Small warehouses, workshops and school labs move boxes by hand truck all day, and a worker who is picking or carrying tools has no hand left to push. They need a battery-driven platform cart that follows a walking person by itself and carries the load. It must find its own leader among other people and notice legs and obstacles on every side. A bystander must be able to stop it with one press. With a flat battery, one person must still be able to push it away.

It works indoors on concrete, with door sills, ramps and the odd spill. Loads are often put down off-centre and must not slide off. Two people lift the cart into a van. Staff with ordinary hand tools must be able to reach everything inside.

We sell from a catalogue to buyers who can't afford an industrial transport robot. This is a middle-priced product: cost matters, but a cart that tips or stops in an aisle would cost us more.

| Need | Target or limit |
|---|---|
| Payload | 100 kg; a standard 600 x 400 mm container must lie flat |
| Speed on the level | 1.5 m/s |
| Ramps, loaded: up, down, across | 5 degrees |
| Door sills, taken while rolling | 15 mm |
| Turning round | within a 1.8 m circle |
| Length, width, height | 1050, 720, 600 mm at most |
| Loading height | 450 mm at most |
| Empty mass | 45 kg at most |
| Supply and nominal power | 24 V, 520 W |
| Running time, loaded, level floor | 4 hours |
| Volume | 300 a year |

## Design

**What the load does to the cart**

The piece-by-piece estimate of the empty mass is about 42.5 kg, so the load cases use 43 kg, or 143 kg laden. A 5 degree ramp takes 143 x 9.81 x sin 5 = 122 N. Rolling resistance at an assumed 2 per cent adds 28 N.

The awkward load is not the full-size container but a dense box, 300 mm square and 400 mm high, pushed into a corner. It decides tipping, wheel loads and deck stress.

**Turning inside 1.8 m**

A steered front axle is the obvious alternative. With a 625 mm wheelbase and 45 degrees of lock, the outer nose corner runs at √(805² + 700²) = 1067 mm, a circle of at least 2.1 m. That fails.

Two independently driven rear wheels with two front casters turn about the middle of the rear axle. The caster stems lie 659 mm from that point, and a wheel swung outward adds 115 mm. The circle is then 1.55 m.

**Where the drive axle goes**

The axle sits 270 mm behind the middle of the deck. With the dense box against the rear guard, the common centre of mass is about 140 mm ahead of the axle and 510 mm high. The nose lifts at atan(140/510) = 15 degrees.

With the axle only 180 mm back, that angle falls to about 6 degrees. Starting at 0.3 m/s² uses nearly 2 of them, so a 5 degree ramp would tip the cart. Two rollers under the tail, 29.5 mm off the floor, catch it once the nose has risen by 11 degrees.

**Drive**

The laden cart on the ramp needs 150 N, or 150 x 0.14 / 2 = 10.5 N m at each 280 mm wheel. Each bought gearmotor gives 22 N m rated at 102 rpm, which is 1.5 m/s, and 50 N m at peak. Its 250 W brushless motor drives through 64/11 x 66/12 = 32:1. After gear losses, a direct hub motor would need about 30 times this motor's torque.

Spur gears can be driven backwards, so the cart can be pushed. Spring-applied brakes hold it without power, and a lever on each motor, reached from the tail, releases them.

With the dense box in a rear corner, a drive wheel carries about 70 kg on the level, or 690 N. The wheel overhangs the outer bearing's centre by 29 mm, and the bearings stand 32 mm apart. The outer 6003 therefore takes 690 x 61/32 = 1.3 kN, against a static rating of about 3.2 kN. The 17 mm shaft sees about 42 MPa in bending.

**Casters that keep four wheels down**

Four rigid wheels would leave one drive wheel light on an uneven floor, so the casters are sprung. Each centred caster load is about 300 N. The spring has 130 N of preload and a rate of 26 N/mm, so it leaves about 8 of its 14 mm of travel.

A 14 mm stem of 42CrMo4 turns and slides in two lined bushes whose centres are 38 mm apart. The spring bears on a separate thrust bearing, so its balls don't carry the stem's bending moment.

I size for a 20 mm sill at full speed. The estimate is 930 N backward and 1430 N upward, still to be tested. It puts about 120 MPa into the fork legs, or 156 MPa if met at an angle, so the investment-cast A356 fork is ordered in temper T6, with a yield of about 200 MPa. The stem sees 930 x 123 + 1430 x 40 N mm = 172 N m, or about 640 MPa, so it must be ordered quenched and tempered, for a yield of about 900 MPa. The 6061 housings are milled and doweled to the chassis, so the screws don't have to take the twist.

**A box below, a deck above, a slot between**

The chassis is a welded box of 1.5 mm DC01, 360 mm wide and, with its aluminium cover, 93 mm high. A bolted profile frame would need separate skins to keep drips out. At 300 a year, laser cutting and bending need no dedicated press tools. Tubes, brackets and webs carry the point loads.

The deck stands on four 20 mm aluminium posts, 30 mm clear of the box. One laser scanner looks out through that slot in all directions. A scanner on the nose would be blind behind the cart. The price is four post shadows, the widest about 20/132 rad, or 9 degrees. Standing off-centre keeps the cable shadows from pointing straight ahead. The beam has about 1.3 degrees of room, so the scanner sits on three sprung levelling screws. A radio locator in the nose finds the leader, and two ultrasonic sensors watch ahead.

**A light deck for a 600 x 400 container**

The guards leave 628 mm clear lengthwise and the side rails 458 mm across. The post screws lie in counterbores below the surface. The 4 mm feet of guards and rails clear the container's corners only when it stands within a few millimetres of the middle. Five rubber strips, one over each tie, therefore carry it 8 mm above the lid. A box shorter than 226 mm can stand on a single strip and rock, so small goods belong in a container.

A 3 mm lid without ties would weigh 8.9 kg. The 1.2 mm lid weighs 3.5 kg, and its five ties add 1.1 kg. The plain plate would bring the cart to 46.8 kg, which is over the limit. The ties limit the lid's free span to 103 mm.

In a hard stop the peak drive force gives 714/143 = 5.0 m/s². A 100 kg box then pushes with 500 N, less 294 N of friction at 0.3. Guards and rails are designed for 250 N at the top.

**Power, stopping and cables**

A 24 V, 20 Ah lithium pack lies low in the middle. Its positive lead, 6 mm², runs through a 40 A fuse, a main switch and a contactor to the dual driver.

One stop button sits at the front of the deck and one at its tail, wired in series. Each has two contacts. One opens the contactor and applies both brakes, and the other removes the driver's enable signal. A tilt sensor limits speed to 1 m/s above 3 degrees. It stops the cart at 10 degrees nose up, 7 degrees nose down or 6 degrees across.

Motor leads rise through floor grommets and are tied to the motor webs. Two thin cables with screw-locked plugs cross the slot, held by a clip on the floor, with slack stored in the nose.

**Assembly and service**

Chassis, deck and guards are welded first. Post threads and deck counterbores are cut afterwards, so weld distortion doesn't reach them. Paint follows, then casters, gearmotors, electrics, cover, posts and deck, then the guards and rails, and last the rubber strips.

For service, a grommet, four screws and two plugs free the deck. Twelve more screws open the box from above. The drive wheels come off outward, and the two small fuses unscrew from the tail.

**Check against the brief**

- **Payload: met at rest, with thin margins.** The dense box in a front corner puts 90 kg on the two casters. The drive tyres are much stiffer than the caster springs and take most of the sideways moment. The loaded caster therefore carries about 49 kg, or 54 kg going down 5 degrees, when its spring is fully compressed. Its wheel is rated for 60 kg. On the bare lid the container would lie flat only when centred. The 8 mm strips lift it over feet and screw heads (4 + 2.75 mm). With the dense box to one side, a deck rail with a 1.2 mm wall would see about 180 MPa at rest. The wall is therefore 2 mm, for about 120 MPa, and bumps are to be tested. The holes for the 17.5 mm deck bushes are milled 0.75 mm into each side wall, which leaves 1.25 mm there.
- **Loads kept on the deck: met in a hard stop**, with 206 N on guards designed for 250 N. **At sills taken at full speed: not shown.** If both casters take 930 N at once, the cart slows by 13 m/s² for a moment, and a 100 kg box pushes with about 1000 N after friction. The guards must be worked out for that blow and strengthened. The side rail's upper tube starts 119 mm above the deck, and flatter goods would slide out under it. A low bar and a panel therefore close each side rail. The panels of guards and rails end 1 mm above the deck.
- **Speed: met**, 1.5 m/s at rated motor speed.
- **Ramps: met going up on a dry floor**, at up to 1 m/s. **Across: to be tested.** With the dense box in the downhill front corner, the uphill drive wheel carries almost nothing, so the cart may not steer. **Down: missed with the load fully forward.** Held nose down at 6 degrees, the rear tyres then need an estimated friction of 0.38, so a wet ramp is a risk. Travel sensors on the casters must refuse a load too far forward to steer or hold, at a limit still to be worked out and tested, as friction in the stem's bushes blurs the reading. The tilt sensor doesn't stand in the way. The casters sink by about 14 mm and tilt the cart by 1.3 degrees, and 5 + 1.3 = 6.3 degrees is below the limit of 7, where a limit of 6 would stop the cart. With a centred load the sensor reads about 5.8 degrees, which is to be tested. The controller takes the cart's own braking, known from the wheels' speed, out of the reading, as 0.3 m/s² looks like another 1.8 degrees.
- **Sills: to be tested.** From a standstill, 15 mm needs about 460 N of pull with 790 N on the drive wheels, a friction of 0.58. With the load forward the wheels will slip. The controller must then back off and take the sill at a run, a routine still to be worked out.
- **Turning: met**, 1.55 m.
- **Length: met**, 900 mm, or 940 mm with the casters swung forward.
- **Width: met**, 562 mm, or at most 646 mm with both casters swung out.
- **Height and loading height: met**, 540 and 405 mm, or 413 mm on top of the strips.
- **Mass: to be weighed.** It is about 42.5 kg by estimate, which leaves 2.5 kg for the travel and depth sensors and the stronger guards.
- **Lifting by two people: to be tested.** Each takes 42.5/2 = 21 kg on average, and the one at the tail more. Where to grip has still to be settled.
- **Supply and power: met**, 24 V and about 290 W in the hardest steady work, the 5 degree ramp. There 150 N x 1 m/s at 60 per cent efficiency is 250 W. The logic supply may draw up to 1.3 A, or 31 W, and the new sensors 7 W. The motors' ratings add up to 500 W, but only starts and sills call for that much, and briefly.
- **Running time: to be tested.** 28 N x 1.5 m/s at 60 per cent efficiency is 70 W. With 31 W for the controls, 480 Wh lasts 4.8 hours. With a tenth of the charge kept back for ageing, four hours leave 432/4 - 70 - 31 = 7 W for the new sensors.
- **Following and pushing by hand: to be tested.**
- **Obstacles on every side: missed.** Those below the scan plane or in a post's shadow can go unseen. Depth sensors on all four sides must watch the floor, drops included, over the braking distance. Their type, places and computing have still to be worked out.
- **Stop with one press: met**, from the front or the tail. With the front button alone, someone behind the cart would have to overtake it first.
- **Access with hand tools: met.** Hexagon keys of 6 and 2 mm free deck and cover, and all in the box is then reached from above.
- **Volume: not shown.** The processes suit 300 a year, but welding and assembly times must be worked out, and so must the cost.

Three weak spots remain. Nothing yet reliably senses drops or objects below the scan plane at 315 mm, such as an empty pallet, so the leader must choose the way. The box resists drips, but I claim no IP number. I also claim no safety performance level for the stop circuit; it must be worked out, with the scanner's, to ISO 13849-1.

The model that follows has neither the travel sensors nor the depth sensors. Before release both must be worked out, built in and tested, the guards strengthened, the sill routine, grips and cost worked out, the performance level settled, the open tests done and the cart weighed. The buyer must also be asked whether staff may have to shift a refused load.

design.py (build123d, millimetres) builds the pieces and their assembly, and ends with product, the parts list, where each made piece names the folder of its shop programs. Its other words: bodies: what moves as one, the first standing still; joins: how the copies of a body hold; joints: a tree, each at 0 in the pose drawn; stops: copies that meet at the end of a range; couples: gears, screws, belts and cables; rolls: how it runs on the floor; springs: their two ends; cables: drawn only; order: each copy with the way it comes from, and how far; show: about six seconds of the product at work; along: threaded on before the wire is fixed; carries: the load of its use; yearly: how many are made in a year; spec: the ratings, loads, sizes and flows of such a product; drives: what moves each axis; tools: tool points with their payload. Part 1 of 4:

FILE: design.py
"""Person-following cargo cart, 100 kg: a welded sheet-steel chassis on two gearmotor wheels and two sprung casters, under a guarded deck."""
import math

from build123d import *

# The cart drives toward -y. Left is -x. Copy 1 of a pair is the left one.
SIDES = (-1, 1)
UP = (Align.CENTER, Align.CENTER, Align.MIN)
DOWN = (Align.CENTER, Align.CENTER, Align.MAX)
CLEAR = {3: 3.4, 4: 4.5, 5: 5.5, 6: 6.6, 8: 9}  # ISO 273 clearance holes
PITCH = {3: 0.5, 4: 0.7, 5: 0.8, 6: 1, 8: 1.25, 12: 1.75}  # ISO 261 coarse threads
CLINCH = {3: (4.2, 6.3, 1.5), 4: (5.4, 7.9, 2)}  # self-clinching nuts: shank, body, height
EDGE_BREAK = 0.2  # sheet too large to tumble is brushed to this where a hand meets its cut edges

# Chassis box
SHEET, BRACKET_T, PLATE_T = 1.5, 3, 4  # gauges, each bent at a radius of one thickness
BOX_W, BOX_R, BOX_Z, COVER_Z = 360, 30, 206, 299
NOSE_Y, TAIL_Y = -430, 410
GASKET_T, GASKET_GAP, GASKET_HUG = 2, 1.4, 0.5  # foam under the cover, squeezed by 30 per cent; its holes are smaller than posts and scanner
FLOOR_Z, RIM_Z, INNER_X = BOX_Z + SHEET, COVER_Z - SHEET - GASKET_GAP, BOX_W / 2 - SHEET
WALL_H = RIM_Z - BOX_Z
WALL_LEG = 40  # how far the end walls wrap round to the tub
FLANGE_W, FLANGE_GAP = 18, 60  # the tub's top flanges, and their gap at a crossmember
MOUTH_TOP, MOUTH_LOW, MOUTH_R, RECESS_W, SILL_Z = 164, 133, 6, 101, 213.5
RECESS_DEEP = 52  # at the top
SILL_W, SILL_L = 144, 32
RECESS_H = RIM_Z - SILL_Z - 0.8
RECESS_LOW = RECESS_DEEP * (MOUTH_LOW - RECESS_W) / (MOUTH_TOP - RECESS_W)
RECESS_TILT = math.atan((RECESS_DEEP - RECESS_LOW) / RECESS_H)  # the radio looks up at its leader
RECESS_L = RECESS_H / math.cos(RECESS_TILT)
UWB_W, UWB_LOW, UWB_TOP, UWB_R, UWB_PROUD, UWB_PANEL = 57, 7, 85.5, 5, 5, (25, 36)
UWB_SCREWS = [(s * 32.5, v) for v in (14, 79) for s in SIDES]
TAB_X, TAB_W, TAB_L, TAB_HOLE = 126, 20, 18, 10
END_SCREWS = [(s * TAB_X, y) for y in (NOSE_Y + SHEET + TAB_HOLE, TAIL_Y - SHEET - TAB_HOLE) for s in SIDES]
SIDE_SCREWS = [(s * 170, y) for y in (-200, 20, 170, 325) for s in SIDES]
COVER_HOLE, POST_PLAY = 4, 1.5  # take up the scatter of the welded box
AXLE_Y = 270  # behind the middle of any crate on the deck
POST_D, POST_X, POST_YS = 20, 166, (-300, AXLE_Y)
POSTS = [(s * POST_X, y) for y in POST_YS for s in SIDES]
POST_BORE, POST_SPIGOT, POST_SPIGOT_H, POST_LEAD_IN = 8.5, 12, 3, 11
CROSS_W, CROSS_H, CROSS_R, VENT = 30, 20, 2.5, 5  # crossmember tube
BUSH_D, BUSH_COLLAR, BUSH_COLLAR_H = 16, 19, 3
BUSH_RECESS, BUSH_RECESS_H = POST_SPIGOT + 0.2, POST_SPIGOT_H + 0.5  # takes a post's spigot
COVER_BACK = NOSE_Y + SHEET + RECESS_DEEP
COVER_MOUTH = [(-MOUTH_TOP / 2, NOSE_Y), (MOUTH_TOP / 2, NOSE_Y), (RECESS_W / 2, COVER_BACK), (-RECESS_W / 2, COVER_BACK)]

# Deck
DECK_W, DECK_L, DECK_Z, DECK_R = 540, 700, 405, 25
LID_EDGE, SHADOW_GAP, SKIRT_Z = 11, 2, 329
SKIN, SKIRT_IN = 1.2, 1  # the deck's gauge, and the skirt's set-back under the lid
SKIRT_H = DECK_Z - LID_EDGE - SHADOW_GAP - SKIRT_Z
SKIRT_X, SKIRT_Y = DECK_W / 2 - SKIRT_IN, DECK_L / 2 - SKIRT_IN
SKIRT_FLANGE, FLANGE_SHORT = 13, 4  # turned in at its lower edge, and ending this short of each corner
RELIEF = (1.2, 3)  # a notch at each end of that flange
BAR, BAR_WALL, BAR_R, TIE_YS = 20, 1.2, 2, [123 * k for k in range(-2, 3)]  # deck frame: the lid spans 103 at most
RAIL_WALL, RAIL_R = 2, 2.5  # the two rails carry the ties' load to the posts
DECK_STRIP = (400, 20, 8)  # rubber over each tie: lifts a crate over feet and screw heads
RIB_T, RIB_X, RIB_YS = 2, 30, (-265, 0, 265)  # ribs behind the skirt; two flank the stop button
DECK_BUSH_D, DECK_BUSH_COLLAR, DECK_BUSH_COLLAR_H = 17.5, 20, 2
HEAD_WAY, HEAD_DEEP = 15, 8.5  # DIN 974-1 counterbore: the post screws' heads lie under the deck's top
SHANK_WAY = 10  # ISO 273 coarse: head and shank float 1 each way
FRAME_Z = DECK_Z - SKIN - BAR
RAIL_L, TIE_L, RIB_L = 2 * (SKIRT_Y - SKIN), 2 * POST_X - BAR, SKIRT_X - SKIN - POST_X - BAR / 2
POST_L = FRAME_Z - DECK_BUSH_COLLAR_H - RIM_Z
CONTROL_Z, BUTTON_X, SONAR_X, TAIL_STOP_X = 360, 94, 180, -60  # the tail's stop button keeps clear of the skirt's seam
BUTTON_D, BUTTON_HEAD, BUTTON_FACE, STOP_D, STOP_HEAD = 22, 25, 21, 16, 30  # 22 and 16 mm panel devices
STOP_RISE, STOP_KEY = 27, (1.7, 9.75)  # IEC 60947-5-1 key recess: width, reach from the axis
SONAR_W, SONAR_H = 35, 19
SONAR_BODY_W, SONAR_BODY_H, SONAR_DEEP = 32, 16, 18
SONAR_GRIP = SKIN + 0.4  # from the bezel to the barbs: the skirt, its powder and room to snap
SOCKET_PLATE, SOCKET_PLATE_Y, TONGUE_EDGE = (170, 12), TIE_YS[0] + 6, 14  # hangs under the front tie
DECK_SOCKETS, SOCKET_DROP = {8: -42, 4: -16}, 21  # IEC 61076-2-101 M12, A-coded: pins and x
M12_TAIL, M12_TAIL_L, M12_FLAT, M12_FLANGE, M12_NOSE, M12_PLUG_L = 16, 15, 7, (20, 4), 14, 48  # a flat keeps the tail from turning
LEAD_D, PAIR_D, LEAD_TIE_X, LEAD_TIE_BAR = 3, 2.5, 76, 3  # the deck's leads are tied to the plate's lower edge
LEAD_CLIP_W, LEAD_CLIP_T, LEAD_CLIP_H = 12, 1, 2.8  # under the deck ties, round the tail button's two pairs

# Guards and side rails
TUBE_D, GUARD_H, GUARD_SPAN, LOW_BAR_Z, SIDE_RAIL_X = 16, 135, 430, 24, 238
TUBE_WALL, GUARD_Y, SIDE_RAIL_SPAN, TUBE_START = 1.2, 323, 556, 1
TUBE_BEND = 24  # 1.5 diameters
LOW_BAR_SHORT = 8  # a low bar is this much shorter than the span; its coped ends wrap the legs
PANEL_T, PANEL_HOLE, PANEL_PITCH, PANEL_COLUMNS, PANEL_ROWS = 1, 5.5, 10.2, 39, 9
PANEL_H = GUARD_H - TUBE_D / 2 - LOW_BAR_Z  # above the low bar's axis
PANEL_GAP, RAIL_COLUMNS = 1, 51  # the panels run on past the low bar and end this far above the lid
FOOT_D, FOOT_SCREW = 47, 16
FOOT_HOLE, CORNER_T = 6, 5
CORNER_SCREWS = [(GUARD_SPAN / 2, GUARD_Y + s * FOOT_SCREW) for s in SIDES] + [(SIDE_RAIL_X + s * FOOT_SCREW, SIDE_RAIL_SPAN / 2) for s in SIDES]
FOOT_SCREWS = [(sx * x, sy * y) for sy in SIDES for sx in SIDES for x, y in CORNER_SCREWS]
CORNER_AT = (POST_X + BAR / 2, RIB_YS[2] + RIB_T / 2)
CORNER_OUTLINE = [(0, 0), (87, 0), (87, 22), (48, 80), (28, 80), (0, 52)]

# Casters, heights from the floor
STEM_X, STEM_D, SWIVELS = 208, 14, (7, -4)
STEM_Y, TRAIL, TRAVEL = -355, 40, 14
CASTER_D, CASTER_W, CASTER_RIM, CASTER_NOTCHES = 150, 45, 104, 48
HOUSING_Z, HOUSING_H, HOUSING_OUT, HOUSING_R = 209, 69, 20, 16
HOUSING_W, HOUSING_IN, HOUSING_TAP = 40, STEM_X - BOX_W / 2, 11.5
HOUSING_BOLTS = [(s * 14, z) for z in (14, 55) for s in SIDES]
HOUSING_DOWELS, DOWEL_D, DOWEL_L, DOWEL_IN = [(0, z) for z in (7, 62)], 5, 12, 7  # take the twist of a blow on the wheel
DOWEL_SEAT, DOWEL_WAY = DOWEL_D - 0.02, DOWEL_D + 0.1  # pressed into the housing, slid into the chassis
CASTER_BRACKET_LEG, CASTER_BRACKET_Z, CASTER_BRACKET_H = 28, 210, 82
CROWN_Z, ARCH_Z, FORK_GAP, FORK_TIP = 184, 158, 48, 31.5
FORK_ROWS = [(59, 57, 8, TRAIL, 3), (64, 61, 21, TRAIL, 4), (CASTER_D / 2, 2 * FORK_TIP, 29, TRAIL - 1, 4.5), (95, 66, 29, 31, 5), (115, 69, 30, 22, 5.5),
             (135, 70, 33, 13, 6), (152, 64, 37, 6, 9), (168, 53, 38, 2, 13), (179, 44, 36, 0, 15), (CROWN_Z, 34, 31, 0, 14)]  # height, width, depth, trail, corner
FORK_PLAY, FORK_STOCK, FORK_MILLED = 0.2, 0.4, 96  # the legs are milled inside up to this height
FORK_ARCH = [(FORK_GAP / 2 - FORK_STOCK, 50), (FORK_GAP / 2 - FORK_STOCK, 88), (28, 125), (28, 150), (15, ARCH_Z)]
SEAT_D, SEAT_T, SPRING_OD, SPRING_WIRE = 28, 1.5, 27, 3.5
SPRING_L, SPRING_FREE, SPRING_COILS, SPIGOT_D, SPIGOT_H, BUFFER_T = 43, 48, 4.5, 19.5, 2, 3  # 26 N/mm, 850 MPa at full travel; 8 of the travel are left under the payload
THRUST_BORE, THRUST_WAY, THRUST_D, THRUST_H = 20, 21, 35, 10  # 51104, greased, 29 kN at rest: the spring turns on it
THRUST_WASHER, THRUST_BALL, THRUST_BALLS, THRUST_TRACK = 3.5, 5.5, 13, (THRUST_BORE + THRUST_D) / 4
THRUST_POCKET, THRUST_RELIEF = THRUST_D + 0.5, 0.3  # the bearing touches the sleeve only
WHEEL_BEARING = (8, 12.5, 22, 7)  # 608: bore, inner ring, outside, width
HOUSING_SEAT, SLEEVE_NOSE, JOURNAL_L = 28, 19, 4.5
SLEEVE_HEAD, SLEEVE_JOURNAL = HOUSING_SEAT + 0.04, THRUST_BORE - 0.02  # pressed into H7, and a slip fit
GUIDE_D, LOWER_GUIDE_L, UPPER_GUIDE_L, GUIDE_FLANGE = 16, 15, 12, (22, 1)  # the stem turns and slides in two PTFE-lined bushes, 29 and 21 kN at rest
STEM_TOP, STEM_WASHER = 256, (6.4, 18, 1.6)  # the washer stops on the upper bush's flange
SLEEVE_TOP, FLANGE_WAY = 266, GUIDE_FLANGE[0] + 1  # that flange lies in a counterbore
SPRING_Z = CROWN_Z + SEAT_T
SLEEVE_Z = SPRING_Z + SPIGOT_H + BUFFER_T + TRAVEL
THRUST_Z = SPRING_Z + SPRING_L
HEAD_Z, GUIDE_Z = THRUST_Z + THRUST_H, STEM_TOP - GUIDE_FLANGE[1]
STEM_HEAD, STEM_HEAD_H, STEM_PRESS, STEM_RUN, STEM_TAP = 18, 2, STEM_D + 0.04, STEM_D - 0.05, 14
CAP_D, CAP_T = 30, 1.5
CAP_SEAT, CAP_LIP, CAP_GROOVE = 25, 1, (26.5, 7)  # the housing's lip, and the room behind it for the barbs
CAP_DEEP, CAP_WALL, CAP_CREST, CAP_BARB, CAP_FINGERS = 9.5, 1.3, 3.8, 0.45, 6
HUB_W, AXLE_D, AXLE_L, AXLE_TAP, SUNK_HEAD = 40, 7.97, 55, 11, 11.2

# Drive wheels and gearmotors; a gearmotor's z runs outward from its gear case's inner face
TYRE_D, TYRE_W, TYRE_X, BEAD_D, TYRE_NOTCHES = 280, 55, 222, 203, 64  # a low tyre on the 203 bead seat of a 12 inch rim
DRIVE_HUB, SHAFT_D, KEY, KEY_L = (209, 255), 17, 5, 40  # DIN 6885 key
HUB_SNAP_D, HUB_SNAP_R, HUB_SNAP_AT, HUB_SNAP_PLAY = 50, 1, 4.5, 0.1  # the hub cap's bead: its circle, its radius, from the hub's end, play in the groove
HUB_CAP_FINGERS, HUB_CAP_SLIT, HUB_CAP_ROOT = 12, 1.5, 10  # the slits end this far beyond the hub
CASE_X, MOTOR_DROP, MOTOR_D, MOTOR_L, BRAKE_CAP_D, BRAKE_CAP_L = 155, 33, 102, 31, 96, 32
CASE_WALL, CASE_L, CASE_COVER_T = 9, 33, 5
FIRST_STAGE, SECOND_STAGE = (0.8, 11, 64), (1.25, 12, 66)  # module, pinion, wheel: 32 to 1
FIRST_LAYER, SECOND_LAYER = (10, 18), (19, 32)
OUTPUT_BEARINGS = ((12, 16, 24, 6), (17, 23, 35, 10))  # 6901 and 6003
PINION_BEARING = OUTPUT_BEARINGS[0]  # passes over the pinion
WHEEL_SPACER_D, WHEEL_FLANGE, SEAL_D = 22, (30, 3), 32  # the seal runs on the spacer, and the hub is clamped on its flange
WHEEL_WASHER = (13, 37, 3)  # ISO 7093
LEVER_L, LEVER_W, LEVER_T, LEVER_GRIP, LEVER_THROW = 115, 14, 3, 25, 40  # the brake's hand release
LEVER_PLAY, CAM_JOURNAL, CAM_SQUARE, PEG_D, PEG_AT = 0.5, 12, 8, 6, 36
FIRST_CENTRES, SECOND_CENTRES = (m * (a + b) / 2 for m, a, b in (FIRST_STAGE, SECOND_STAGE))
LAY_DROP = (SECOND_CENTRES**2 - FIRST_CENTRES**2 + MOTOR_DROP**2) / (2 * MOTOR_DROP)
LAY_AT, MOTOR_AT = (math.sqrt(SECOND_CENTRES**2 - LAY_DROP**2), -LAY_DROP), (0, -MOTOR_DROP)
CASE_SCREWS = [(s * x, y) for x, y in ((39, 36), (14, -74)) for s in SIDES]
PAD_H, PAD_W, PAD_T, PAD_FROM = BOX_Z - TYRE_D / 2, 72, 14, 116
MOTOR_BOLTS = [(x, s * 26) for x in (125, 154) for s in SIDES]
MOTOR_BRACKET_W, GUSSET_H, MOTOR_LEAD_X = 88, 72, 102
WEB_L, WEB_H, TIE_SLOT = 70, RIM_Z - CROSS_H - FLOOR_Z - BRACKET_T, (4, 8)  # the slot's distance from the inner and the lower edge

# Anti-tip rollers under the tail: they land when the nose has risen by 11 degrees
ROLLER_X, ROLLER_Y, ROLLER_Z = 145, 432, 67
ROLLER_D, ROLLER_W, ROLLER_HUB, ROLLER_BORE, ROLLER_BOSS, ROLLER_RIM = 75, 32, 38, 12, 30, 59
ROLLER_SEAT, ROLLER_WALL, ROLLER_RIBS = 20, 3.4, 6
CHEEK_Y, CHEEK_W, CHEEK_END, CHEEK_GAP, CHEEK_TAB = 367, 66, 28, ROLLER_HUB + 1, 16
CHEEK_XS = [s * ROLLER_X + v * (CHEEK_GAP + BRACKET_T) / 2 for s in SIDES for v in SIDES]

# Electrics in the chassis
BATTERY, BATTERY_Y, BATTERY_PLAY = (200, 140, 70), -50, 1
BATTERY_PLUGS, BATTERY_PLUG_Z, PLUG_IN, PLUG_OUT = ((-64.5, 22, 10.5, 11), (86, 16, 8, 7.2)), 14, 8, 14  # XT90 and XT60: x, width, height, pitch
FOAM_W, FOAM_R, FOAM_T, FOAM_UNDER, FOAM_OVER = 40, 4, 4, 3, 2.8  # pads, squeezed by 25 and 30 per cent
LOWER_PADS, UPPER_PADS = [(s * 28, BATTERY_Y + v * 45) for s in SIDES for v in SIDES], [(s * 76, BATTERY_Y) for s in SIDES]
TRAY_W, TRAY_LIP, STRAP_W, STRAP_FOOT = 100, 20, 44, 22
BATTERY_Z = FLOOR_Z + SHEET + FOAM_UNDER
STRAP_X, STRAP_H = BATTERY[0] / 2 + BATTERY_PLAY + SHEET, BATTERY_Z + BATTERY[2] + FOAM_OVER + SHEET - FLOOR_Z
STRAP_HOLES = [(s * (STRAP_X + 12), v * 12) for s in SIDES for v in SIDES]
DRIVER, DRIVER_AT, DRIVER_HOLES = (150, 90, 36), (0, 340), [(s * 82, v * 32) for s in SIDES for v in SIDES]
CONTACTOR_AT, FUSE_AT, EAR_HOLES, EAR_T = (72, 100), (-70, 112), [(s * 29, 0) for s in SIDES], 3
RESISTOR, RESISTOR_AT, RESISTOR_HOLES = (40, 135, 20), (148, 135), [(0, s * 75) for s in SIDES]  # the floor is its heat sink
CUT_OUT_HOLES, CUT_OUT_T, CUT_OUT_TAB, CUT_OUT_H, CUT_OUT_TAP = [(0, s * 12) for s in SIDES], 0.7, 6, 20, 7  # a thermostat on the resistor
CLIP_AT, CLIP_D, CLIP_T, CLIP_W, CLIP_SCREW, CLIP_LEGS = (-70, -262), 7, 1.2, 10, 11.5, 2.6  # grips the two cables to the deck
FLOOR_SCREWS = [(x + u, y + v) for (x, y), holes in (((0, BATTERY_Y), STRAP_HOLES), (DRIVER_AT, DRIVER_HOLES), (CONTACTOR_AT, EAR_HOLES), (FUSE_AT, EAR_HOLES), (RESISTOR_AT, RESISTOR_HOLES),
                                                     (CLIP_AT, [(0, -CLIP_SCREW)])) for u, v in holes]
# The scanner stands off the centre line, so that the thin shadows of cables and posts lie aslant and nothing ahead stays in one as the cart moves.
SCANNER_AT, SCANNER_D, SCANNER_BODY_H, SCANNER_H = (80, 170), 56, 22, 41  # its beam sweeps the middle of the slot, at a height of 315
SCANNER_PCD, SCANNER_EAR, SCANNER_PLAY = 70, 12, 4
SCANNER_HOLES = [(SCANNER_PCD / 2 * math.cos(math.radians(a)), SCANNER_PCD / 2 * math.sin(math.radians(a))) for a in (30, 150, 270)]
LEVEL_OD, LEVEL_WIRE, LEVEL_COILS, LEVEL_L, LEVEL_FREE = 6, 0.7, 4, 9, 13  # 16 N under each ear; a turn of its screw tilts the beam by 0.55 degrees, 2 degrees at most
SHELF_OUTLINE, SHELF_WAY, SHELF_SLOT = [(8, -43), (38, 10), (38, 26), (24, AXLE_Y - SCANNER_AT[1] + 8)], 36, (48, 24, 52)  # half of it; the lead's hole; a slot and its place
SWITCH_X, GAUGE_X, CHARGE_X, TAIL_CONTROL_Z, CHARGE_D = -120, 0, 120, 262, 16
SWITCH_D, SWITCH_DEEP, SWITCH_STUDS = 40, 32, 22  # two M6 studs, with room for their ring lugs and a spanner
PANEL_FUSE_X, PANEL_FUSE_D, PANEL_FUSE_DEEP, PANEL_FUSE_TAB = 60, 12, 28, 3  # the small fuses are changed from outside
SWITCH_KEY, PANEL_FUSE_KEY, SWITCH_NUT_H = (4.8, 23), (1.7, 7.3), 6  # key recesses: width, reach from the axis
CHARGE_FRONT, CHARGE_BACK, CHARGE_PINS = 11.5, 12, 3.8  # GX16: thread, solder cups, pin circle
HARNESS_AT, HARNESS_D, HARNESS_PITCH = (0, -340), 3.5, 5  # two sheathed cables cross the slot
HARNESS_HOLE, MOTOR_GROMMET = 22, (16, 12, 21)  # the one passes an M12 plug; the other: hole, bore, flange
BOARD_T, BOARD, BOARD_Y, STANDOFF_H = 1.6, (150, 90), -205, 8
BOARD_HOLES = [(s * 69, v * 39) for s in SIDES for v in SIDES] + [(0, 25), (0, -25)]
# Each pin-out has a pin count of its own, so that no lead fits a socket where it does harm.
BOARD_PLUGS = {"J1": (2, 52, 38), "J2": (9, 15, -38), "J3": (3, 37, 38), "J4": (5, -52, 38), "J5": (5, 21, 38), "J6": (6, -34, 38),
               "J7": (4, -17, 38), "J8": (4, 36, -38), "J9": (8, -12, -38), "J10": (7, 1, 38)}  # JST XA: pins, x, y
SOUND_AT, SOUND_HOLE, SOUND_PITCH = (-135, BOARD_Y), 3, 8  # let the buzzer's sound and any water out, well away from the board
XA_PITCH, XA_W, XA_H, XA_PLUG_H = 2.5, 6.4, 7.6, 10


def strip(points, thickness, radius):
    """The section of a bent sheet: its outside runs through the points, and the metal lies to their left."""
    outside = [Vector(p) for p in points]
    lefts = [Vector(a.Y - b.Y, b.X - a.X).normalized() for a, b in zip(outside, outside[1:])]
    inside = [p + (m + n) * thickness / (1 + m.dot(n)) for p, m, n in zip(outside, lefts[:1] + lefts, lefts + lefts[-1:])]
    with BuildSketch() as section:
        Polygon(*outside, *inside[::-1], align=None)
        for corners, r in ((outside, radius + thickness), (inside, radius)):
            fillet([section.vertices().sort_by_distance(p)[0] for p in corners[1:-1]], r)
    return section.sketch


def turned(points):
    """A solid of revolution about z through (radius, height) points."""
    with BuildPart() as piece:
        with BuildSketch(Plane.XZ):
            Polygon(*points, align=None)
        revolve(axis=Axis.Z)
    return piece.part


def ring(bore, outside, height, edge=0):
    with BuildPart() as piece:
        Cylinder(outside / 2, height, align=UP)
        Cylinder(bore / 2, height, align=UP, mode=Mode.SUBTRACT)
        if edge:
            chamfer(piece.edges().filter_by(GeomType.CIRCLE), edge)
    return piece.part


def cut_edges(part, thickness):
    """The edges of a sheet piece along which the cut meets its two sides."""
    faces = {}
    for face in part.faces():
        for edge in face.edges():
            faces.setdefault(edge, []).append(face)
    square = [edge for edge, pair in faces.items() if len(pair) == 2 and abs(pair[0].normal_at(edge @ 0.5).dot(pair[1].normal_at(edge @ 0.5))) < 0.5]
    return ShapeList(edge for edge in square if abs(edge.length - thickness) > 0.001)


def keyed_hole(d, key):
    """The hole for a panel device, with its key recess toward +y."""
    with BuildSketch() as hole:
        Circle(d / 2 + 0.15)
        Rectangle(*key, align=(Align.CENTER, Align.MIN))
    return hole.sketch


def box_tube(width, height, wall, radius, length):
    """Rectangular tube along x, lying on z = 0."""
    with BuildPart() as tube:
        with BuildSketch(Plane.YZ):
            with Locations((0, height / 2)):
                RectangleRounded(width, height, radius)
                RectangleRounded(width - 2 * wall, height - 2 * wall, radius - wall, mode=Mode.SUBTRACT)
        extrude(amount=length / 2, both=True)
    return tube.part


# ---------------------------------------------------------------- chassis
def make_tub(edge=EDGE_BREAK):
    half, front, rear, bend = BOX_W / 2, NOSE_Y + WALL_LEG, TAIL_Y - WALL_LEG, 2 * SHEET
    spans = [(POST_YS[0] + FLANGE_GAP / 2, POST_YS[1] - FLANGE_GAP / 2), (POST_YS[1] + FLANGE_GAP / 2, rear - 10)]
    with BuildPart() as tub:
        with BuildSketch(Plane.XZ.offset(-front)):
            add(strip([(-half, WALL_H), (-half, 0), (half, 0), (half, WALL_H)], SHEET, SHEET))
        extrude(amount=front - rear)
        with BuildSketch():  # the floor runs on into nose and tail
            with Locations((0, (NOSE_Y + TAIL_Y) / 2)):
                RectangleRounded(2 * INNER_X, TAIL_Y - NOSE_Y - 2 * SHEET, BOX_R - SHEET)
            with Locations((0, (front + rear) / 2)):
                Rectangle(BOX_W, rear - front, mode=Mode.SUBTRACT)
            with Locations(*[(s * INNER_X, y) for s in SIDES for y in (front - 1, rear + 1)]):
                Rectangle(7, 2, mode=Mode.SUBTRACT)  # bend reliefs
        extrude(amount=SHEET)
        for start, end in spans:  # flanges that carry the cover
            with BuildSketch(Plane.YZ):
                with Locations(((start + end) / 2, WALL_H)):
                    Rectangle(end - start, 2 * bend)
                with Locations((start - 1, WALL_H), (end + 1, WALL_H)):
                    SlotOverall(2 * bend + 5, 2, rotation=90)
            extrude(amount=half, both=True, mode=Mode.SUBTRACT)
            with BuildSketch(Plane.XZ.offset(-start)):
                add(strip([(half, WALL_H - 3 * bend), (half, WALL_H), (half - FLANGE_W, WALL_H)], SHEET, SHEET))
                mirror(about=Plane.YZ)
            extrude(amount=start - end)
        with BuildSketch():
            with Locations(SOUND_AT):
                with GridLocations(SOUND_PITCH, SOUND_PITCH, 4, 4):
                    Circle(SOUND_HOLE / 2)
        extrude(amount=SHEET, mode=Mode.SUBTRACT)
        if edge:  # the holes for clinch nuts stay sharp
            chamfer(cut_edges(tub.part, SHEET), edge)
        with BuildSketch(Plane.XY.offset(WALL_H)):
            with Locations(*SIDE_SCREWS):
                Circle(CLINCH[3][0] / 2)
        extrude(amount=-SHEET, mode=Mode.SUBTRACT)
        with BuildSketch():
            with Locations(*FLOOR_SCREWS):
                Circle(CLINCH[4][0] / 2)
            with Locations(*[(x, BOARD_Y + y) for x, y in BOARD_HOLES]):
                Circle(CLINCH[3][0] / 2)
            with Locations(*[(s * x, AXLE_Y + y) for s in SIDES for x, y in MOTOR_BOLTS]):
                Circle(CLEAR[6] / 2)
            with Locations(*[(s * MOTOR_LEAD_X, AXLE_Y) for s in SIDES]):
                Circle(MOTOR_GROMMET[0] / 2)
            with Locations(*[(x, CHEEK_Y) for x in CHEEK_XS]):  # welded shut round the cheeks' tabs
                Rectangle(BRACKET_T + 0.3, CHEEK_TAB + 0.3)
        extrude(amount=SHEET, mode=Mode.SUBTRACT)
        with BuildSketch(Plane.YZ):
            for places, d in ((HOUSING_BOLTS, CLEAR[6]), (HOUSING_DOWELS, DOWEL_WAY)):
                with Locations(*[(STEM_Y + y, HOUSING_Z - BOX_Z + z) for y, z in places]):
                    Circle(d / 2)
        extrude(amount=half, both=True, mode=Mode.SUBTRACT)
    return tub.part


def end_wall():
    """Its outer face lies on y = 0 and looks toward -y."""
    with BuildPart() as wall:
        with BuildSketch():
            add(strip([(-BOX_W / 2, WALL_LEG), (-BOX_W / 2, 0), (BOX_W / 2, 0), (BOX_W / 2, WALL_LEG)], SHEET, BOX_R - SHEET))
        extrude(amount=WALL_H)
    return wall.part


def make_nose_wall(edge=EDGE_BREAK):
    sill = SILL_Z - BOX_Z
    with BuildPart() as wall:
        add(end_wall())
        with BuildSketch(Plane.XZ) as mouth:
            Polygon((-MOUTH_LOW / 2, sill), (MOUTH_LOW / 2, sill), (MOUTH_TOP / 2, WALL_H), (-MOUTH_TOP / 2, WALL_H), align=None)
            fillet(mouth.vertices().group_by(Axis.Y)[0], MOUTH_R)
        extrude(amount=-SHEET, mode=Mode.SUBTRACT)
        if edge:
            chamfer(cut_edges(wall.part, SHEET), edge)
    return wall.part


def make_tail_wall(edge=EDGE_BREAK):
    z = TAIL_CONTROL_Z - BOX_Z
    with BuildPart() as wall:
        add(end_wall())
        if edge:
            chamfer(cut_edges(wall.part, SHEET), edge)
        with BuildSketch(Plane.XZ):  # main switch and two fuses, keyed against turning; charge gauge and charge socket
            for x, d, key in ((SWITCH_X, SWITCH_D, SWITCH_KEY), *[(s * PANEL_FUSE_X, PANEL_FUSE_D, PANEL_FUSE_KEY) for s in SIDES]):
                with Locations(Pos(-x, z) * Rot(0, 0, 180)):
                    add(keyed_hole(d, key))
            for x, d in ((GAUGE_X, BUTTON_D), (CHARGE_X, CHARGE_D)):
                with Locations((-x, z)):
                    Circle(d / 2 + 0.15)
        extrude(amount=-SHEET, mode=Mode.SUBTRACT)
    return wall.part


def make_nose_recess():
    """The back plate's face lies on z = 0; two cheeks flare forward from it to the mouth."""
    flare, forward, drop = (MOUTH_TOP - RECESS_W) / 2, RECESS_DEEP * math.cos(RECESS_TILT), RECESS_DEEP * math.sin(RECESS_TILT)
    angle, reach, low = math.atan2(forward, flare), math.hypot(flare, forward), RECESS_LOW / RECESS_DEEP
    root = SHEET * math.tan(angle / 2)
    with BuildPart() as recess:
        with BuildSketch(Plane.XZ):
            with BuildLine():
                Line((0, 0), (RECESS_W / 2 - root, 0))
                JernArc((RECESS_W / 2 - root, 0), (1, 0), SHEET, math.degrees(angle))
                offset(amount=SHEET, side=Side.RIGHT)
            make_face()
        extrude(amount=-RECESS_L)
        with BuildSketch(Plane((RECESS_W / 2, 0, 0), x_dir=(math.cos(angle), 0, math.sin(angle)), z_dir=(-math.sin(angle), 0, math.cos(angle)))):
            Polygon((root, 0), (reach * low, -drop * low), (reach, RECESS_L - drop), (root, RECESS_L), align=None)
        extrude(amount=-SHEET)
        mirror(about=Plane.YZ)
        with BuildSketch():
            with Locations((0, UWB_LOW - 0.3)):
                RectangleRounded(UWB_W + 0.6, 2 * RECESS_L, UWB_R, align=(Align.CENTER, Align.MIN))
            with Locations(*UWB_SCREWS):
                Circle(CLEAR[3] / 2)
        extrude(amount=-SHEET, mode=Mode.SUBTRACT)
    return recess.part


def make_nose_sill():
    with BuildPart() as sill:
        with BuildSketch() as outline:
            Rectangle(SILL_W, SILL_L, align=(Align.CENTER, Align.MIN))
            fillet(outline.vertices().group_by(Axis.Y)[-1], 12)
        extrude(amount=SHEET)
    return sill.part


def make_cover_tab():
    with BuildPart() as tab:
        with BuildSketch() as outline:
            Rectangle(TAB_W, TAB_L, align=(Align.CENTER, Align.MIN))
            fillet(outline.vertices().group_by(Axis.Y)[-1], 5)
            with Locations((0, TAB_HOLE)):
                Circle(3 / 2, mode=Mode.SUBTRACT)  # M3
        extrude(amount=BRACKET_T)
    return tab.part


def make_crossmember():
    with BuildPart() as tube:
        add(box_tube(CROSS_W, CROSS_H, SHEET, CROSS_R, 2 * INNER_X))
        with Locations(*[(s * POST_X, 0) for s in SIDES]):
            Cylinder(BUSH_D / 2, CROSS_H, align=UP, mode=Mode.SUBTRACT)
        Cylinder(VENT / 2, CROSS_H, align=UP, mode=Mode.SUBTRACT)
    return tube.part


def make_post_bush():
    """Its recess and its thread are cut in a jig once the chassis is welded."""
    r, recess, floor = BUSH_D / 2 - 0.05, BUSH_RECESS / 2, CROSS_H - BUSH_RECESS_H
    with BuildPart() as bush:
        add(turned([(0, -BUSH_COLLAR_H), (BUSH_COLLAR / 2, -BUSH_COLLAR_H), (BUSH_COLLAR / 2, 0), (r, 0), (r, CROSS_H - 0.3), (r - 0.3, CROSS_H),
                    (recess, CROSS_H), (recess, floor), (0, floor - recess / math.tan(math.radians(59)))]))
        Hole(8 / 2)  # M8
    return bush.part


def make_caster_bracket():
    """An upright channel from the side wall, which lies on x = 0, to the front crossmember."""
    half = POST_YS[0] - CROSS_W / 2 - STEM_Y
    with BuildPart() as bracket:
        with BuildSketch():
            add(strip([(-CASTER_BRACKET_LEG, -half), (0, -half), (0, half), (-CASTER_BRACKET_LEG, half)], BRACKET_T, BRACKET_T))
        extrude(amount=CASTER_BRACKET_H)
        with BuildSketch(Plane.YZ):
            for places, d in ((HOUSING_BOLTS, CLEAR[6]), (HOUSING_DOWELS, DOWEL_WAY)):
                with Locations(*[(y, HOUSING_Z + z - CASTER_BRACKET_Z) for y, z in places]):
                    Circle(d / 2)
        extrude(amount=-BRACKET_T, mode=Mode.SUBTRACT)
    return bracket.part


def make_motor_bracket():
    """A seat on the floor with two gussets to the side wall, which lies on x = 0."""
    half, inner, bend = MOTOR_BRACKET_W / 2, PAD_FROM - INNER_X, 2 * BRACKET_T
    with BuildPart() as bracket:
        with BuildSketch(Plane.YZ.offset(inner)):
            add(strip([(-half, GUSSET_H), (-half, 0), (half, 0), (half, GUSSET_H)], BRACKET_T, BRACKET_T))
        extrude(amount=-inner)
        with BuildSketch(Plane.XZ):
            Polygon((inner, 20), (-14, GUSSET_H), (inner, GUSSET_H), align=None)
            Polygon((-2, 0), (0, 0), (0, bend + 4), (-2, bend + 2), align=None)  # clears the tub's corner
        extrude(amount=half, both=True, mode=Mode.SUBTRACT)
        with Locations(*[(x - INNER_X, y) for x, y in MOTOR_BOLTS]):
            Cylinder(CLEAR[6] / 2, BRACKET_T, align=UP, mode=Mode.SUBTRACT)
    return bracket.part


def make_motor_web():
    """Stands on a motor bracket and carries the rear crossmember; the side wall lies on x = 0."""
    with BuildPart() as web:
        with BuildSketch() as outline:
            Polygon((0, 0), (0, WEB_H - 9), (-27, WEB_H - 9), (-27, WEB_H), (-WEB_L, WEB_H), (-WEB_L, 0), align=None)
            fillet(outline.vertices().sort_by_distance((-27, WEB_H - 9, 0))[0], 3)  # clears the post bush
            with Locations((-WEB_L / 2, 28)):
                Circle(14, mode=Mode.SUBTRACT)
            with Locations((TIE_SLOT[0] - WEB_L, TIE_SLOT[1])):
                RectangleRounded(2.5, 5, 0.5, align=(Align.MIN, Align.CENTER), mode=Mode.SUBTRACT)
        extrude(amount=RIB_T)
    return web.part


def make_roller_cheek():
    """Hangs from the floor, which lies on y = 0, and reaches back along x to the roller's axle."""
    x, y = ROLLER_Y - CHEEK_Y, ROLLER_Z - BOX_Z
    with BuildPart() as cheek:
        with BuildSketch() as outline:
            Polygon((CHEEK_W / 2, 0), (-CHEEK_W / 2, 0), (x - CHEEK_END / 3, y - CHEEK_END / 2), (x + 2 * CHEEK_END / 3, y - CHEEK_END / 2), align=None)
            fillet(outline.vertices().group_by(Axis.Y)[0], 10)
            Rectangle(CHEEK_TAB, SHEET, align=(Align.CENTER, Align.MIN))
            with Locations((x, y)):
                Circle(CLEAR[8] / 2, mode=Mode.SUBTRACT)
        extrude(amount=BRACKET_T)
    return cheek.part


def make_scanner_shelf():
    """The scanner's axis is z; the far end laps under the rear crossmember."""
    with BuildPart() as shelf:
        with BuildSketch() as outline:
            Polygon(*SHELF_OUTLINE, *[(-x, y) for x, y in SHELF_OUTLINE[::-1]], align=None)
            fillet(outline.vertices(), 5)
            Circle(SHELF_WAY / 2, mode=Mode.SUBTRACT)
            with Locations((0, SHELF_SLOT[2])):
                SlotOverall(*SHELF_SLOT[:2], rotation=90, mode=Mode.SUBTRACT)
            with Locations(*SCANNER_HOLES):
                Circle(3 / 2, mode=Mode.SUBTRACT)  # M3
        extrude(amount=BRACKET_T)
    return shelf.part


def make_levelling_spring():
    return ring(LEVEL_OD - 2 * LEVEL_WIRE, LEVEL_OD, LEVEL_L)


def make_battery_tray():
    half = BATTERY[1] / 2 + BATTERY_PLAY + SHEET
    with BuildPart() as tray:
        with BuildSketch(Plane.YZ):
            add(strip([(-half, TRAY_LIP), (-half, 0), (half, 0), (half, TRAY_LIP)], SHEET, SHEET))
        extrude(amount=TRAY_W / 2, both=True)
    return tray.part


def make_battery_strap():
    middle, foot, top = STRAP_X - SHEET / 2, SHEET / 2, STRAP_H - SHEET / 2
    with BuildPart() as strap:
        with BuildSketch(Plane.XZ):
            with BuildLine():
                FilletPolyline((-middle - STRAP_FOOT, foot), (-middle, foot), (-middle, top), (middle, top), (middle, foot), (middle + STRAP_FOOT, foot), radius=1.5 * SHEET)
            trace(line_width=SHEET)
        extrude(amount=STRAP_W / 2, both=True)
        with Locations(*STRAP_HOLES):
            Cylinder(CLEAR[4] / 2, SHEET, align=UP, mode=Mode.SUBTRACT)
    return strap.part


def make_battery_pad():
    with BuildPart() as pad:
        with BuildSketch():
            RectangleRounded(FOAM_W, FOAM_W, FOAM_R)
        extrude(amount=FOAM_T)
    return pad.part


def cover_sheet(thickness, post, scanner, harness):
    """The cover's outline, with holes of these diameters."""
    with BuildPart() as cover:
        with BuildSketch():
            with Locations((0, (NOSE_Y + TAIL_Y) / 2)):
                RectangleRounded(BOX_W, TAIL_Y - NOSE_Y, BOX_R)
            Polygon(*COVER_MOUTH, align=None, mode=Mode.SUBTRACT)
            for places, d in ((END_SCREWS + SIDE_SCREWS, COVER_HOLE), (POSTS, post), ([SCANNER_AT], scanner), ([HARNESS_AT], harness)):
                with Locations(*places):
                    Circle(d / 2, mode=Mode.SUBTRACT)
        extrude(amount=thickness)
    return cover.part


def make_chassis_cover(edge=EDGE_BREAK):
    with BuildPart() as cover:
        add(cover_sheet(SHEET, POST_D + POST_PLAY, SCANNER_D + SCANNER_PLAY, HARNESS_HOLE))
        if edge:
            chamfer(cut_edges(cover.part, SHEET), edge)
    return cover.part


def make_cover_gasket():
    """Seals the box's rim and hugs the posts and the scanner; its edge is the dark seam under the cover."""
    return cover_sheet(GASKET_T, POST_D - GASKET_HUG, SCANNER_D - GASKET_HUG, HARNESS_HOLE + 4)


def make_post():
    """Passes the cover and stands on a crossmember, which lies on z = 0."""
    r, spigot = POST_D / 2, POST_SPIGOT / 2
    with BuildPart() as post:
        add(turned([(0, -POST_SPIGOT_H), (spigot - 0.5, -POST_SPIGOT_H), (spigot, 0.5 - POST_SPIGOT_H), (spigot, 0), (r - 0.5, 0), (r, 0.5), (r, POST_L - 0.5), (r - 0.5, POST_L), (0, POST_L)]))
        with Locations((0, 0, POST_L)):
            CounterSinkHole(POST_BORE / 2, POST_LEAD_IN / 2, counter_sink_angle=90)
    return post.part


# ---------------------------------------------------------------- deck
def band(width, length, radius, height):
    """A strip bent into a closed frame, with its welded seam in the middle of the rear."""
    with BuildPart() as frame:
        with BuildSketch():
            RectangleRounded(width, length, radius)
            RectangleRounded(width - 2 * SKIN, length - 2 * SKIN, radius - SKIN, mode=Mode.SUBTRACT)
            with Locations((0, length / 2)):
                Rectangle(0.2, 4 * SKIN, mode=Mode.SUBTRACT)
        extrude(amount=height)
    return frame.part


def make_skirt(edge=EDGE_BREAK):
    x, y = DECK_W / 2 - DECK_R - FLANGE_SHORT, DECK_L / 2 - DECK_R - FLANGE_SHORT
    with BuildPart() as skirt:
        add(band(2 * SKIRT_X, 2 * SKIRT_Y, DECK_R - SKIRT_IN, SKIRT_H))
        for turn, out, start, end in ((0, SKIRT_X, -y, y), (180, SKIRT_X, -y, y), (-90, SKIRT_Y, -x, x), (90, SKIRT_Y, -x, -3), (90, SKIRT_Y, 3, x)):  # flanges
            side = Rot(0, 0, turn) * Pos(out, 0, 0)
            with BuildSketch(Plane(side * Plane.YZ.location)):
                with Locations(((start + end) / 2, 0)):
                    Rectangle(end - start, 4 * SKIN)
                with Locations((start - RELIEF[0] / 2, 0), (end + RELIEF[0] / 2, 0)):
                    SlotOverall(2 * RELIEF[1] + RELIEF[0], RELIEF[0], rotation=90)
            extrude(amount=-SKIN, mode=Mode.SUBTRACT)
            with BuildSketch(Plane(side * Pos(0, end, 0) * Plane.XZ.location)):
                add(strip([(-SKIRT_FLANGE, 0), (0, 0), (0, 6 * SKIN)], SKIN, SKIN))
            extrude(amount=end - start)
        if edge:
            chamfer(cut_edges(skirt.part, SKIN), edge)
        with BuildSketch(Plane.XZ.offset(SKIRT_Y)):
            with Locations((0, CONTROL_Z - SKIRT_Z)):
                add(keyed_hole(STOP_D, STOP_KEY))
                with GridLocations(2 * BUTTON_X, 0, 2, 1):
                    Circle(BUTTON_D / 2 + 0.15)
                with GridLocations(2 * SONAR_X, 0, 2, 1):
                    SlotOverall(SONAR_BODY_W + 0.3, SONAR_BODY_H + 0.3)
        extrude(amount=-SKIN, mode=Mode.SUBTRACT)
        with BuildSketch(Plane.XZ.offset(-SKIRT_Y)):
            with Locations((TAIL_STOP_X, CONTROL_Z - SKIRT_Z)):
                add(keyed_hole(STOP_D, STOP_KEY))
        extrude(amount=SKIN, mode=Mode.SUBTRACT)
    return skirt.part


def make_skirt_corner():
    """Carries the skirt's flange round a corner, whose centre is the origin."""
    radius = DECK_R - SKIRT_IN
    with BuildPart() as corner:
        with BuildSketch():
            for r, mode in ((radius - SKIN, Mode.ADD), (radius - SKIRT_FLANGE, Mode.SUBTRACT)):
                with Locations((r, r)):
                    RectangleRounded(3 * r, 3 * r, r, align=Align.MAX, mode=mode)
            with Locations((-FLANGE_SHORT, -FLANGE_SHORT)):
                Rectangle(2 * radius, 2 * radius, align=Align.MIN, mode=Mode.INTERSECT)
        extrude(amount=SKIN)
    return corner.part


def make_lid_rim(edge=EDGE_BREAK):
    with BuildPart() as rim:
        add(band(DECK_W, DECK_L, DECK_R, LID_EDGE))
        if edge:
            chamfer(cut_edges(rim.part, SKIN), edge)
    return rim.part


def make_lid():
    with BuildPart() as lid:
        with BuildSketch():
            RectangleRounded(DECK_W - 2 * SKIN, DECK_L - 2 * SKIN, DECK_R - SKIN)
            with Locations(*FOOT_SCREWS):
                Circle(CLEAR[5] / 2, mode=Mode.SUBTRACT)
            with Locations(*POSTS):
                Circle(DECK_BUSH_D / 2 + 0.1, mode=Mode.SUBTRACT)  # welded shut round the bushes
        extrude(amount=SKIN)
    return lid.part


def make_deck_rail():
    with BuildPart() as rail:
        add(box_tube(BAR, BAR, RAIL_WALL, RAIL_R, RAIL_L))
        with Locations(*[(y, 0, BAR) for y in POST_YS]):
            Hole(DECK_BUSH_D / 2)
        Cylinder(VENT / 2, BAR / 2, align=UP, mode=Mode.SUBTRACT)
    return rail.part


def make_deck_bush():
    """Passes a rail and ends flush with the lid; its collar stands on a post. It is welded in solid, and drilled and counterbored after."""
    r, collar, top = DECK_BUSH_D / 2 - 0.05, DECK_BUSH_COLLAR / 2, BAR + SKIN
    with BuildPart() as bush:
        add(turned([(0, -DECK_BUSH_COLLAR_H), (collar, -DECK_BUSH_COLLAR_H), (collar, 0), (r, 0), (r, top - 0.3), (r - 0.3, top), (0, top)]))
        with Locations((0, 0, top)):
            CounterBoreHole(SHANK_WAY / 2, HEAD_WAY / 2, HEAD_DEEP)
    return bush.part


def make_deck_tie():
    with BuildPart() as tie:
        add(box_tube(BAR, BAR, BAR_WALL, BAR_R, TIE_L))
        Cylinder(VENT / 2, BAR / 2, align=UP, mode=Mode.SUBTRACT)
    return tie.part


def make_deck_strip():
    with BuildPart() as rubber:
        Box(*DECK_STRIP, align=UP)
    return rubber.part


def make_socket_plate():
    """Hangs from the front tie, which lies on y = 0; a tongue takes the deck's two sockets."""
    (length, height), xs = SOCKET_PLATE, DECK_SOCKETS.values()
    with BuildPart() as plate:
        with BuildSketch() as outline:
            Rectangle(length, height, align=(Align.CENTER, Align.MAX))
            with Locations((min(xs) - TONGUE_EDGE, 0)):
                Rectangle(max(xs) - min(xs) + 2 * TONGUE_EDGE, SOCKET_DROP + TONGUE_EDGE, align=(Align.MIN, Align.MAX))
            fillet(outline.vertices().filter_by(lambda v: v.Y < -1), 4)
            with Locations(*[(x, -SOCKET_DROP) for x in xs]):
                add(m12_tail(0.15), mode=Mode.SUBTRACT)
            with Locations(*[(s * LEAD_TIE_X, LEAD_TIE_BAR - height) for s in SIDES]):
                RectangleRounded(5, 2.5, 0.5, align=(Align.CENTER, Align.MIN), mode=Mode.SUBTRACT)
        extrude(amount=RIB_T)
    return plate.part


def make_deck_rib():
    """From the frame, on x = 0, along the lid, on y = 0, and down the skirt to its flange."""
    low = SKIRT_Z + 2 * SKIN - DECK_Z
    with BuildPart() as rib:
        with BuildSketch() as outline:
            Polygon((0, 0), (0, -BAR), (RIB_L - 32, -26), (RIB_L - 11, low), (RIB_L - 2, low), (RIB_L, low + 2), (RIB_L, 0), align=None)
            fillet(outline.vertices().sort_by_distance((RIB_L - 32, -26, 0))[0], 20)
        extrude(amount=RIB_T)
    return rib.part

def make_corner_plate():
    with BuildPart() as plate:
        with BuildSketch() as outline:
            Polygon(*CORNER_OUTLINE, align=None)
            fillet(outline.vertices(), 3)
            with Locations(*[(x - CORNER_AT[0], y - CORNER_AT[1]) for x, y in CORNER_SCREWS]):
                Circle(5 / 2, mode=Mode.SUBTRACT)  # M5
        extrude(amount=CORNER_T)
    return plate.part


def hoop(span):
    top = GUARD_H - TUBE_D / 2
    with BuildPart() as tube:
        with BuildLine(Plane.XZ):
            FilletPolyline((-span / 2, TUBE_START), (-span / 2, top), (span / 2, top), (span / 2, TUBE_START), radius=TUBE_BEND)
        with BuildSketch(Plane((-span / 2, 0, TUBE_START))):
            Circle(TUBE_D / 2)
            Circle(TUBE_D / 2 - TUBE_WALL, mode=Mode.SUBTRACT)
        sweep()
    return tube.part


def make_guard_hoop():
    return hoop(GUARD_SPAN)


def make_side_rail():
    return hoop(SIDE_RAIL_SPAN)


def low_bar(span):
    with BuildPart() as bar:
        with BuildSketch(Plane.YZ):
            Circle(TUBE_D / 2)
            Circle(TUBE_D / 2 - TUBE_WALL, mode=Mode.SUBTRACT)
        extrude(amount=(span - LOW_BAR_SHORT) / 2, both=True)
        with GridLocations(span, 0, 2, 1):
            Cylinder(TUBE_D / 2, 2 * TUBE_D, mode=Mode.SUBTRACT)
    return bar.part


def make_guard_bar():
    return low_bar(GUARD_SPAN)


def make_rail_bar():
    return low_bar(SIDE_RAIL_SPAN)


def perforated(span, columns):
    """y = 0 is halfway between the low bar and the top tube; the lower corners are notched for the feet."""
    low = PANEL_GAP - LOW_BAR_Z - PANEL_H / 2
    with BuildPart() as panel:
        with BuildSketch(mode=Mode.PRIVATE) as outline:
            with Locations((0, low)):
                Rectangle(span, PANEL_H / 2 - low, align=(Align.CENTER, Align.MIN))
            fillet(outline.vertices().group_by(Axis.Y)[-1], TUBE_BEND)
            with Locations(*[(s * span / 2, low) for s in SIDES]):
                Rectangle(FOOT_D + 2, 2 * PLATE_T, mode=Mode.SUBTRACT)
        holes = [place * Wire.make_circle(PANEL_HOLE / 2) for place in GridLocations(PANEL_PITCH, PANEL_PITCH, columns, PANEL_ROWS)]
        extrude(Face(outline.wire(), holes), PANEL_T, dir=(0, 0, 1))
        chamfer([edge for side in panel.faces().filter_by(Plane.XY) for edge in side.edges()], EDGE_BREAK)
    return panel.part


def make_guard_panel():
    return perforated(GUARD_SPAN, PANEL_COLUMNS)


def make_rail_panel():
    return perforated(SIDE_RAIL_SPAN, RAIL_COLUMNS)


def make_foot():
    with BuildPart() as foot:
        Cylinder(FOOT_D / 2, PLATE_T, align=UP)
        Hole(TUBE_D / 2 + 0.15)
        with GridLocations(0, 2 * FOOT_SCREW, 1, 2):
            Hole(FOOT_HOLE / 2)
    return foot.part


# ---------------------------------------------------------------- casters
def make_caster_housing():
    """The stem's axis is z; the face toward the chassis looks to -x."""
    pocket, seat, cap = THRUST_POCKET / 2, HOUSING_SEAT / 2, CAP_SEAT / 2
    floor, shoulder = HEAD_Z + THRUST_RELIEF - HOUSING_Z, SLEEVE_TOP - HOUSING_Z
    with BuildPart() as housing:
        with BuildSketch() as outline:
            with Locations((-HOUSING_IN, 0)):
                Rectangle(HOUSING_IN + HOUSING_OUT, HOUSING_W, align=(Align.MIN, Align.CENTER))
            fillet(outline.vertices().group_by(Axis.X)[-1], HOUSING_R)
        extrude(amount=HOUSING_H)
        add(turned([(0, 0), (pocket + 0.5, 0), (pocket, 0.5), (pocket, floor), (seat + 0.5, floor), (seat, floor + 0.5), (seat, shoulder), (cap, shoulder),
                    (cap, HOUSING_H - 0.3), (cap + 0.3, HOUSING_H), (0, HOUSING_H)]), mode=Mode.SUBTRACT)
        with Locations((0, 0, HOUSING_H - CAP_LIP)):
            Cylinder(CAP_GROOVE[0] / 2, CAP_GROOVE[1], align=DOWN, mode=Mode.SUBTRACT)
        for places, d, depth in ((HOUSING_BOLTS, 6, HOUSING_TAP + 2), (HOUSING_DOWELS, DOWEL_SEAT, DOWEL_IN + 0.5)):  # M6, and reamed
            with BuildSketch(Plane.YZ.offset(-HOUSING_IN)):
                with Locations(*places):
                    Circle(d / 2)
            extrude(amount=depth, mode=Mode.SUBTRACT)
    return housing.part


def make_swivel_sleeve():
    """Pressed into the housing; it holds the stem's two bushes and backs the thrust bearing. z = 0 is its lower end."""
    bore, nose, journal, r = GUIDE_D / 2, SLEEVE_NOSE / 2, SLEEVE_JOURNAL / 2, SLEEVE_HEAD / 2
    head, floor, top = (z - SLEEVE_Z for z in (HEAD_Z, GUIDE_Z, SLEEVE_TOP))
    with BuildPart() as sleeve:
        add(turned([(bore + 0.3, 0), (nose, 0), (nose, head - JOURNAL_L - 2), (journal, head - JOURNAL_L), (journal, head), (r, head), (r, top - 1), (r - 0.4, top),
                    (FLANGE_WAY / 2, top), (FLANGE_WAY / 2, floor), (bore + 1, floor), (bore, floor - 1), (bore, 0.3)]))
    return sleeve.part


def make_guide_bush():  # sold oversize
    return ring(STEM_D, GUIDE_D + 0.04, LOWER_GUIDE_L, 0.2)


def make_flanged_bush():
    """z = 0 is the back of its flange."""
    flange, wall = GUIDE_FLANGE
    with BuildPart() as bush:
        with Locations((0, 0, wall)):
            Cylinder(GUIDE_D / 2, UPPER_GUIDE_L, align=DOWN)
        chamfer(bush.edges().sort_by(Axis.Z)[0], 0.6, 0.22, reference=bush.faces().filter_by(GeomType.CYLINDER)[0])
        Cylinder(flange / 2, wall, align=UP)
        Hole(STEM_D / 2)
        fillet(bush.edges().group_by(Axis.Z)[-1].sort_by(SortBy.RADIUS)[0], 0.9 * wall)
        with Locations((0, -flange / 2)):
            Box(0.23, flange, 3 * UPPER_GUIDE_L, mode=Mode.SUBTRACT)  # the joint of the wrapped strip
    return bush.part


def thrust_washer(bore, outside, groove):
    """Its back lies on z = 0."""
    with BuildPart() as washer:
        add(ring(bore, outside, THRUST_WASHER))
        fillet(washer.edges().filter_by(GeomType.CIRCLE).group_by(Axis.Z)[0], 0.3)
        with Locations((0, 0, THRUST_H / 2)):
            Torus(THRUST_TRACK, groove / 2, mode=Mode.SUBTRACT)
    return washer.part


def make_thrust_upper():  # the shaft washer
    return thrust_washer(THRUST_BORE, THRUST_D - 0.2, THRUST_BALL + 0.04)


def make_thrust_lower():  # the housing washer with the balls and their cage
    with BuildPart() as race:
        add(thrust_washer(THRUST_WAY, THRUST_D, THRUST_BALL - 0.2))
        with Locations((0, 0, THRUST_H / 2 - 1)):
            add(ring(THRUST_WAY, THRUST_D - 1, 2))
        with Locations((0, 0, THRUST_H / 2)):
            with PolarLocations(THRUST_TRACK, THRUST_BALLS):
                Sphere(THRUST_BALL / 2)
    return race.part


def make_caster_stem():
    """Pressed up through the fork's crown; z = 0 is the face of its head."""
    press, top, r = CROWN_Z - ARCH_Z - 1, STEM_TOP - ARCH_Z, STEM_RUN / 2
    with BuildPart() as stem:
        add(turned([(0, -STEM_HEAD_H), (STEM_HEAD / 2, -STEM_HEAD_H), (STEM_HEAD / 2, 0), (STEM_PRESS / 2, 0), (STEM_PRESS / 2, press), (r, press + 1), (r, top - 0.5), (r - 0.5, top), (0, top)]))
        with Locations((0, 0, top)):
            CounterSinkHole(6 / 2, 7 / 2, STEM_TAP, 90)  # M6
    return stem.part


def make_spring_seat():
    bore = STEM_D / 2 + 0.05
    return turned([(bore, 0), (SEAT_D / 2, 0), (SEAT_D / 2, SEAT_T), (SPIGOT_D / 2, SEAT_T), (SPIGOT_D / 2, SEAT_T + SPIGOT_H), (bore, SEAT_T + SPIGOT_H)])


def make_buffer():
    return ring(STEM_D - 0.5, SPIGOT_D, BUFFER_T)  # stretched onto the stem


def make_caster_spring():
    return ring(SPRING_OD - 2 * SPRING_WIRE, SPRING_OD, SPRING_L)


def make_caster_cap():
    """A hole plug: its fingers wedge behind the housing's lip, which lies on z = 0."""
    r, barb, bore = CAP_SEAT / 2 - 0.05, CAP_SEAT / 2 + CAP_BARB, CAP_SEAT / 2 - CAP_WALL
    with BuildPart() as cap:
        add(turned([(0, 0), (bore, 0), (bore, -CAP_DEEP), (r - 0.5, -CAP_DEEP), (barb, -CAP_CREST), (r, -0.4), (r, 0), (CAP_D / 2, 0), (CAP_D / 2, CAP_T), (0, CAP_T)]))
        fillet(cap.edges().sort_by(Axis.Z)[-1], 1)
        with Locations((0, 0, -0.8)):
            with PolarLocations(CAP_SEAT / 2, CAP_FINGERS):
                Box(6, 2.3, CAP_DEEP, align=DOWN, mode=Mode.SUBTRACT)
    return cap.part


def fork_casting():
    """The stem's axis is z, and z = 0 is the floor."""
    with BuildPart() as fork:
        for z, width, depth, trail, corner in FORK_ROWS:
            with BuildSketch(Plane.XY.offset(z)):
                with Locations((0, trail)):
                    RectangleRounded(width, depth, corner)
        loft()
        with BuildSketch(Plane.XZ) as arch:
            Polygon(*FORK_ARCH, *[(-x, z) for x, z in FORK_ARCH[::-1]], align=None)
            fillet(arch.vertices().filter_by(lambda v: v.Y > FORK_ARCH[0][1]), 12)
        extrude(amount=CASTER_D, both=True, mode=Mode.SUBTRACT)
    return fork.part


def make_fork():
    with BuildPart() as fork:
        add(fork_casting())
        Box(FORK_GAP + FORK_PLAY, 2 * CASTER_D, FORK_MILLED, align=UP, mode=Mode.SUBTRACT)
        with Locations(Plane((0, 0, ARCH_Z), z_dir=(0, 0, -1))):
            CounterSinkHole(STEM_D / 2, STEM_D / 2 + 0.5, CROWN_Z - ARCH_Z, 90)
        for s in SIDES:  # ISO 10642 M5 heads
            with Locations(Plane((s * FORK_TIP, TRAIL, CASTER_D / 2), z_dir=(s, 0, 0))):
                CounterSinkHole(WHEEL_BEARING[0] / 2, SUNK_HEAD / 2, FORK_TIP, 90)
    return fork.part


def make_caster_axle():
    with BuildPart() as axle:
        Cylinder(AXLE_D / 2, AXLE_L)
        chamfer(axle.edges().filter_by(GeomType.CIRCLE), 0.4)
        for s in SIDES:
            with Locations(Plane((0, 0, s * AXLE_L / 2), z_dir=(0, 0, s))):
                Hole(5 / 2, AXLE_TAP)  # M5
    return axle.part
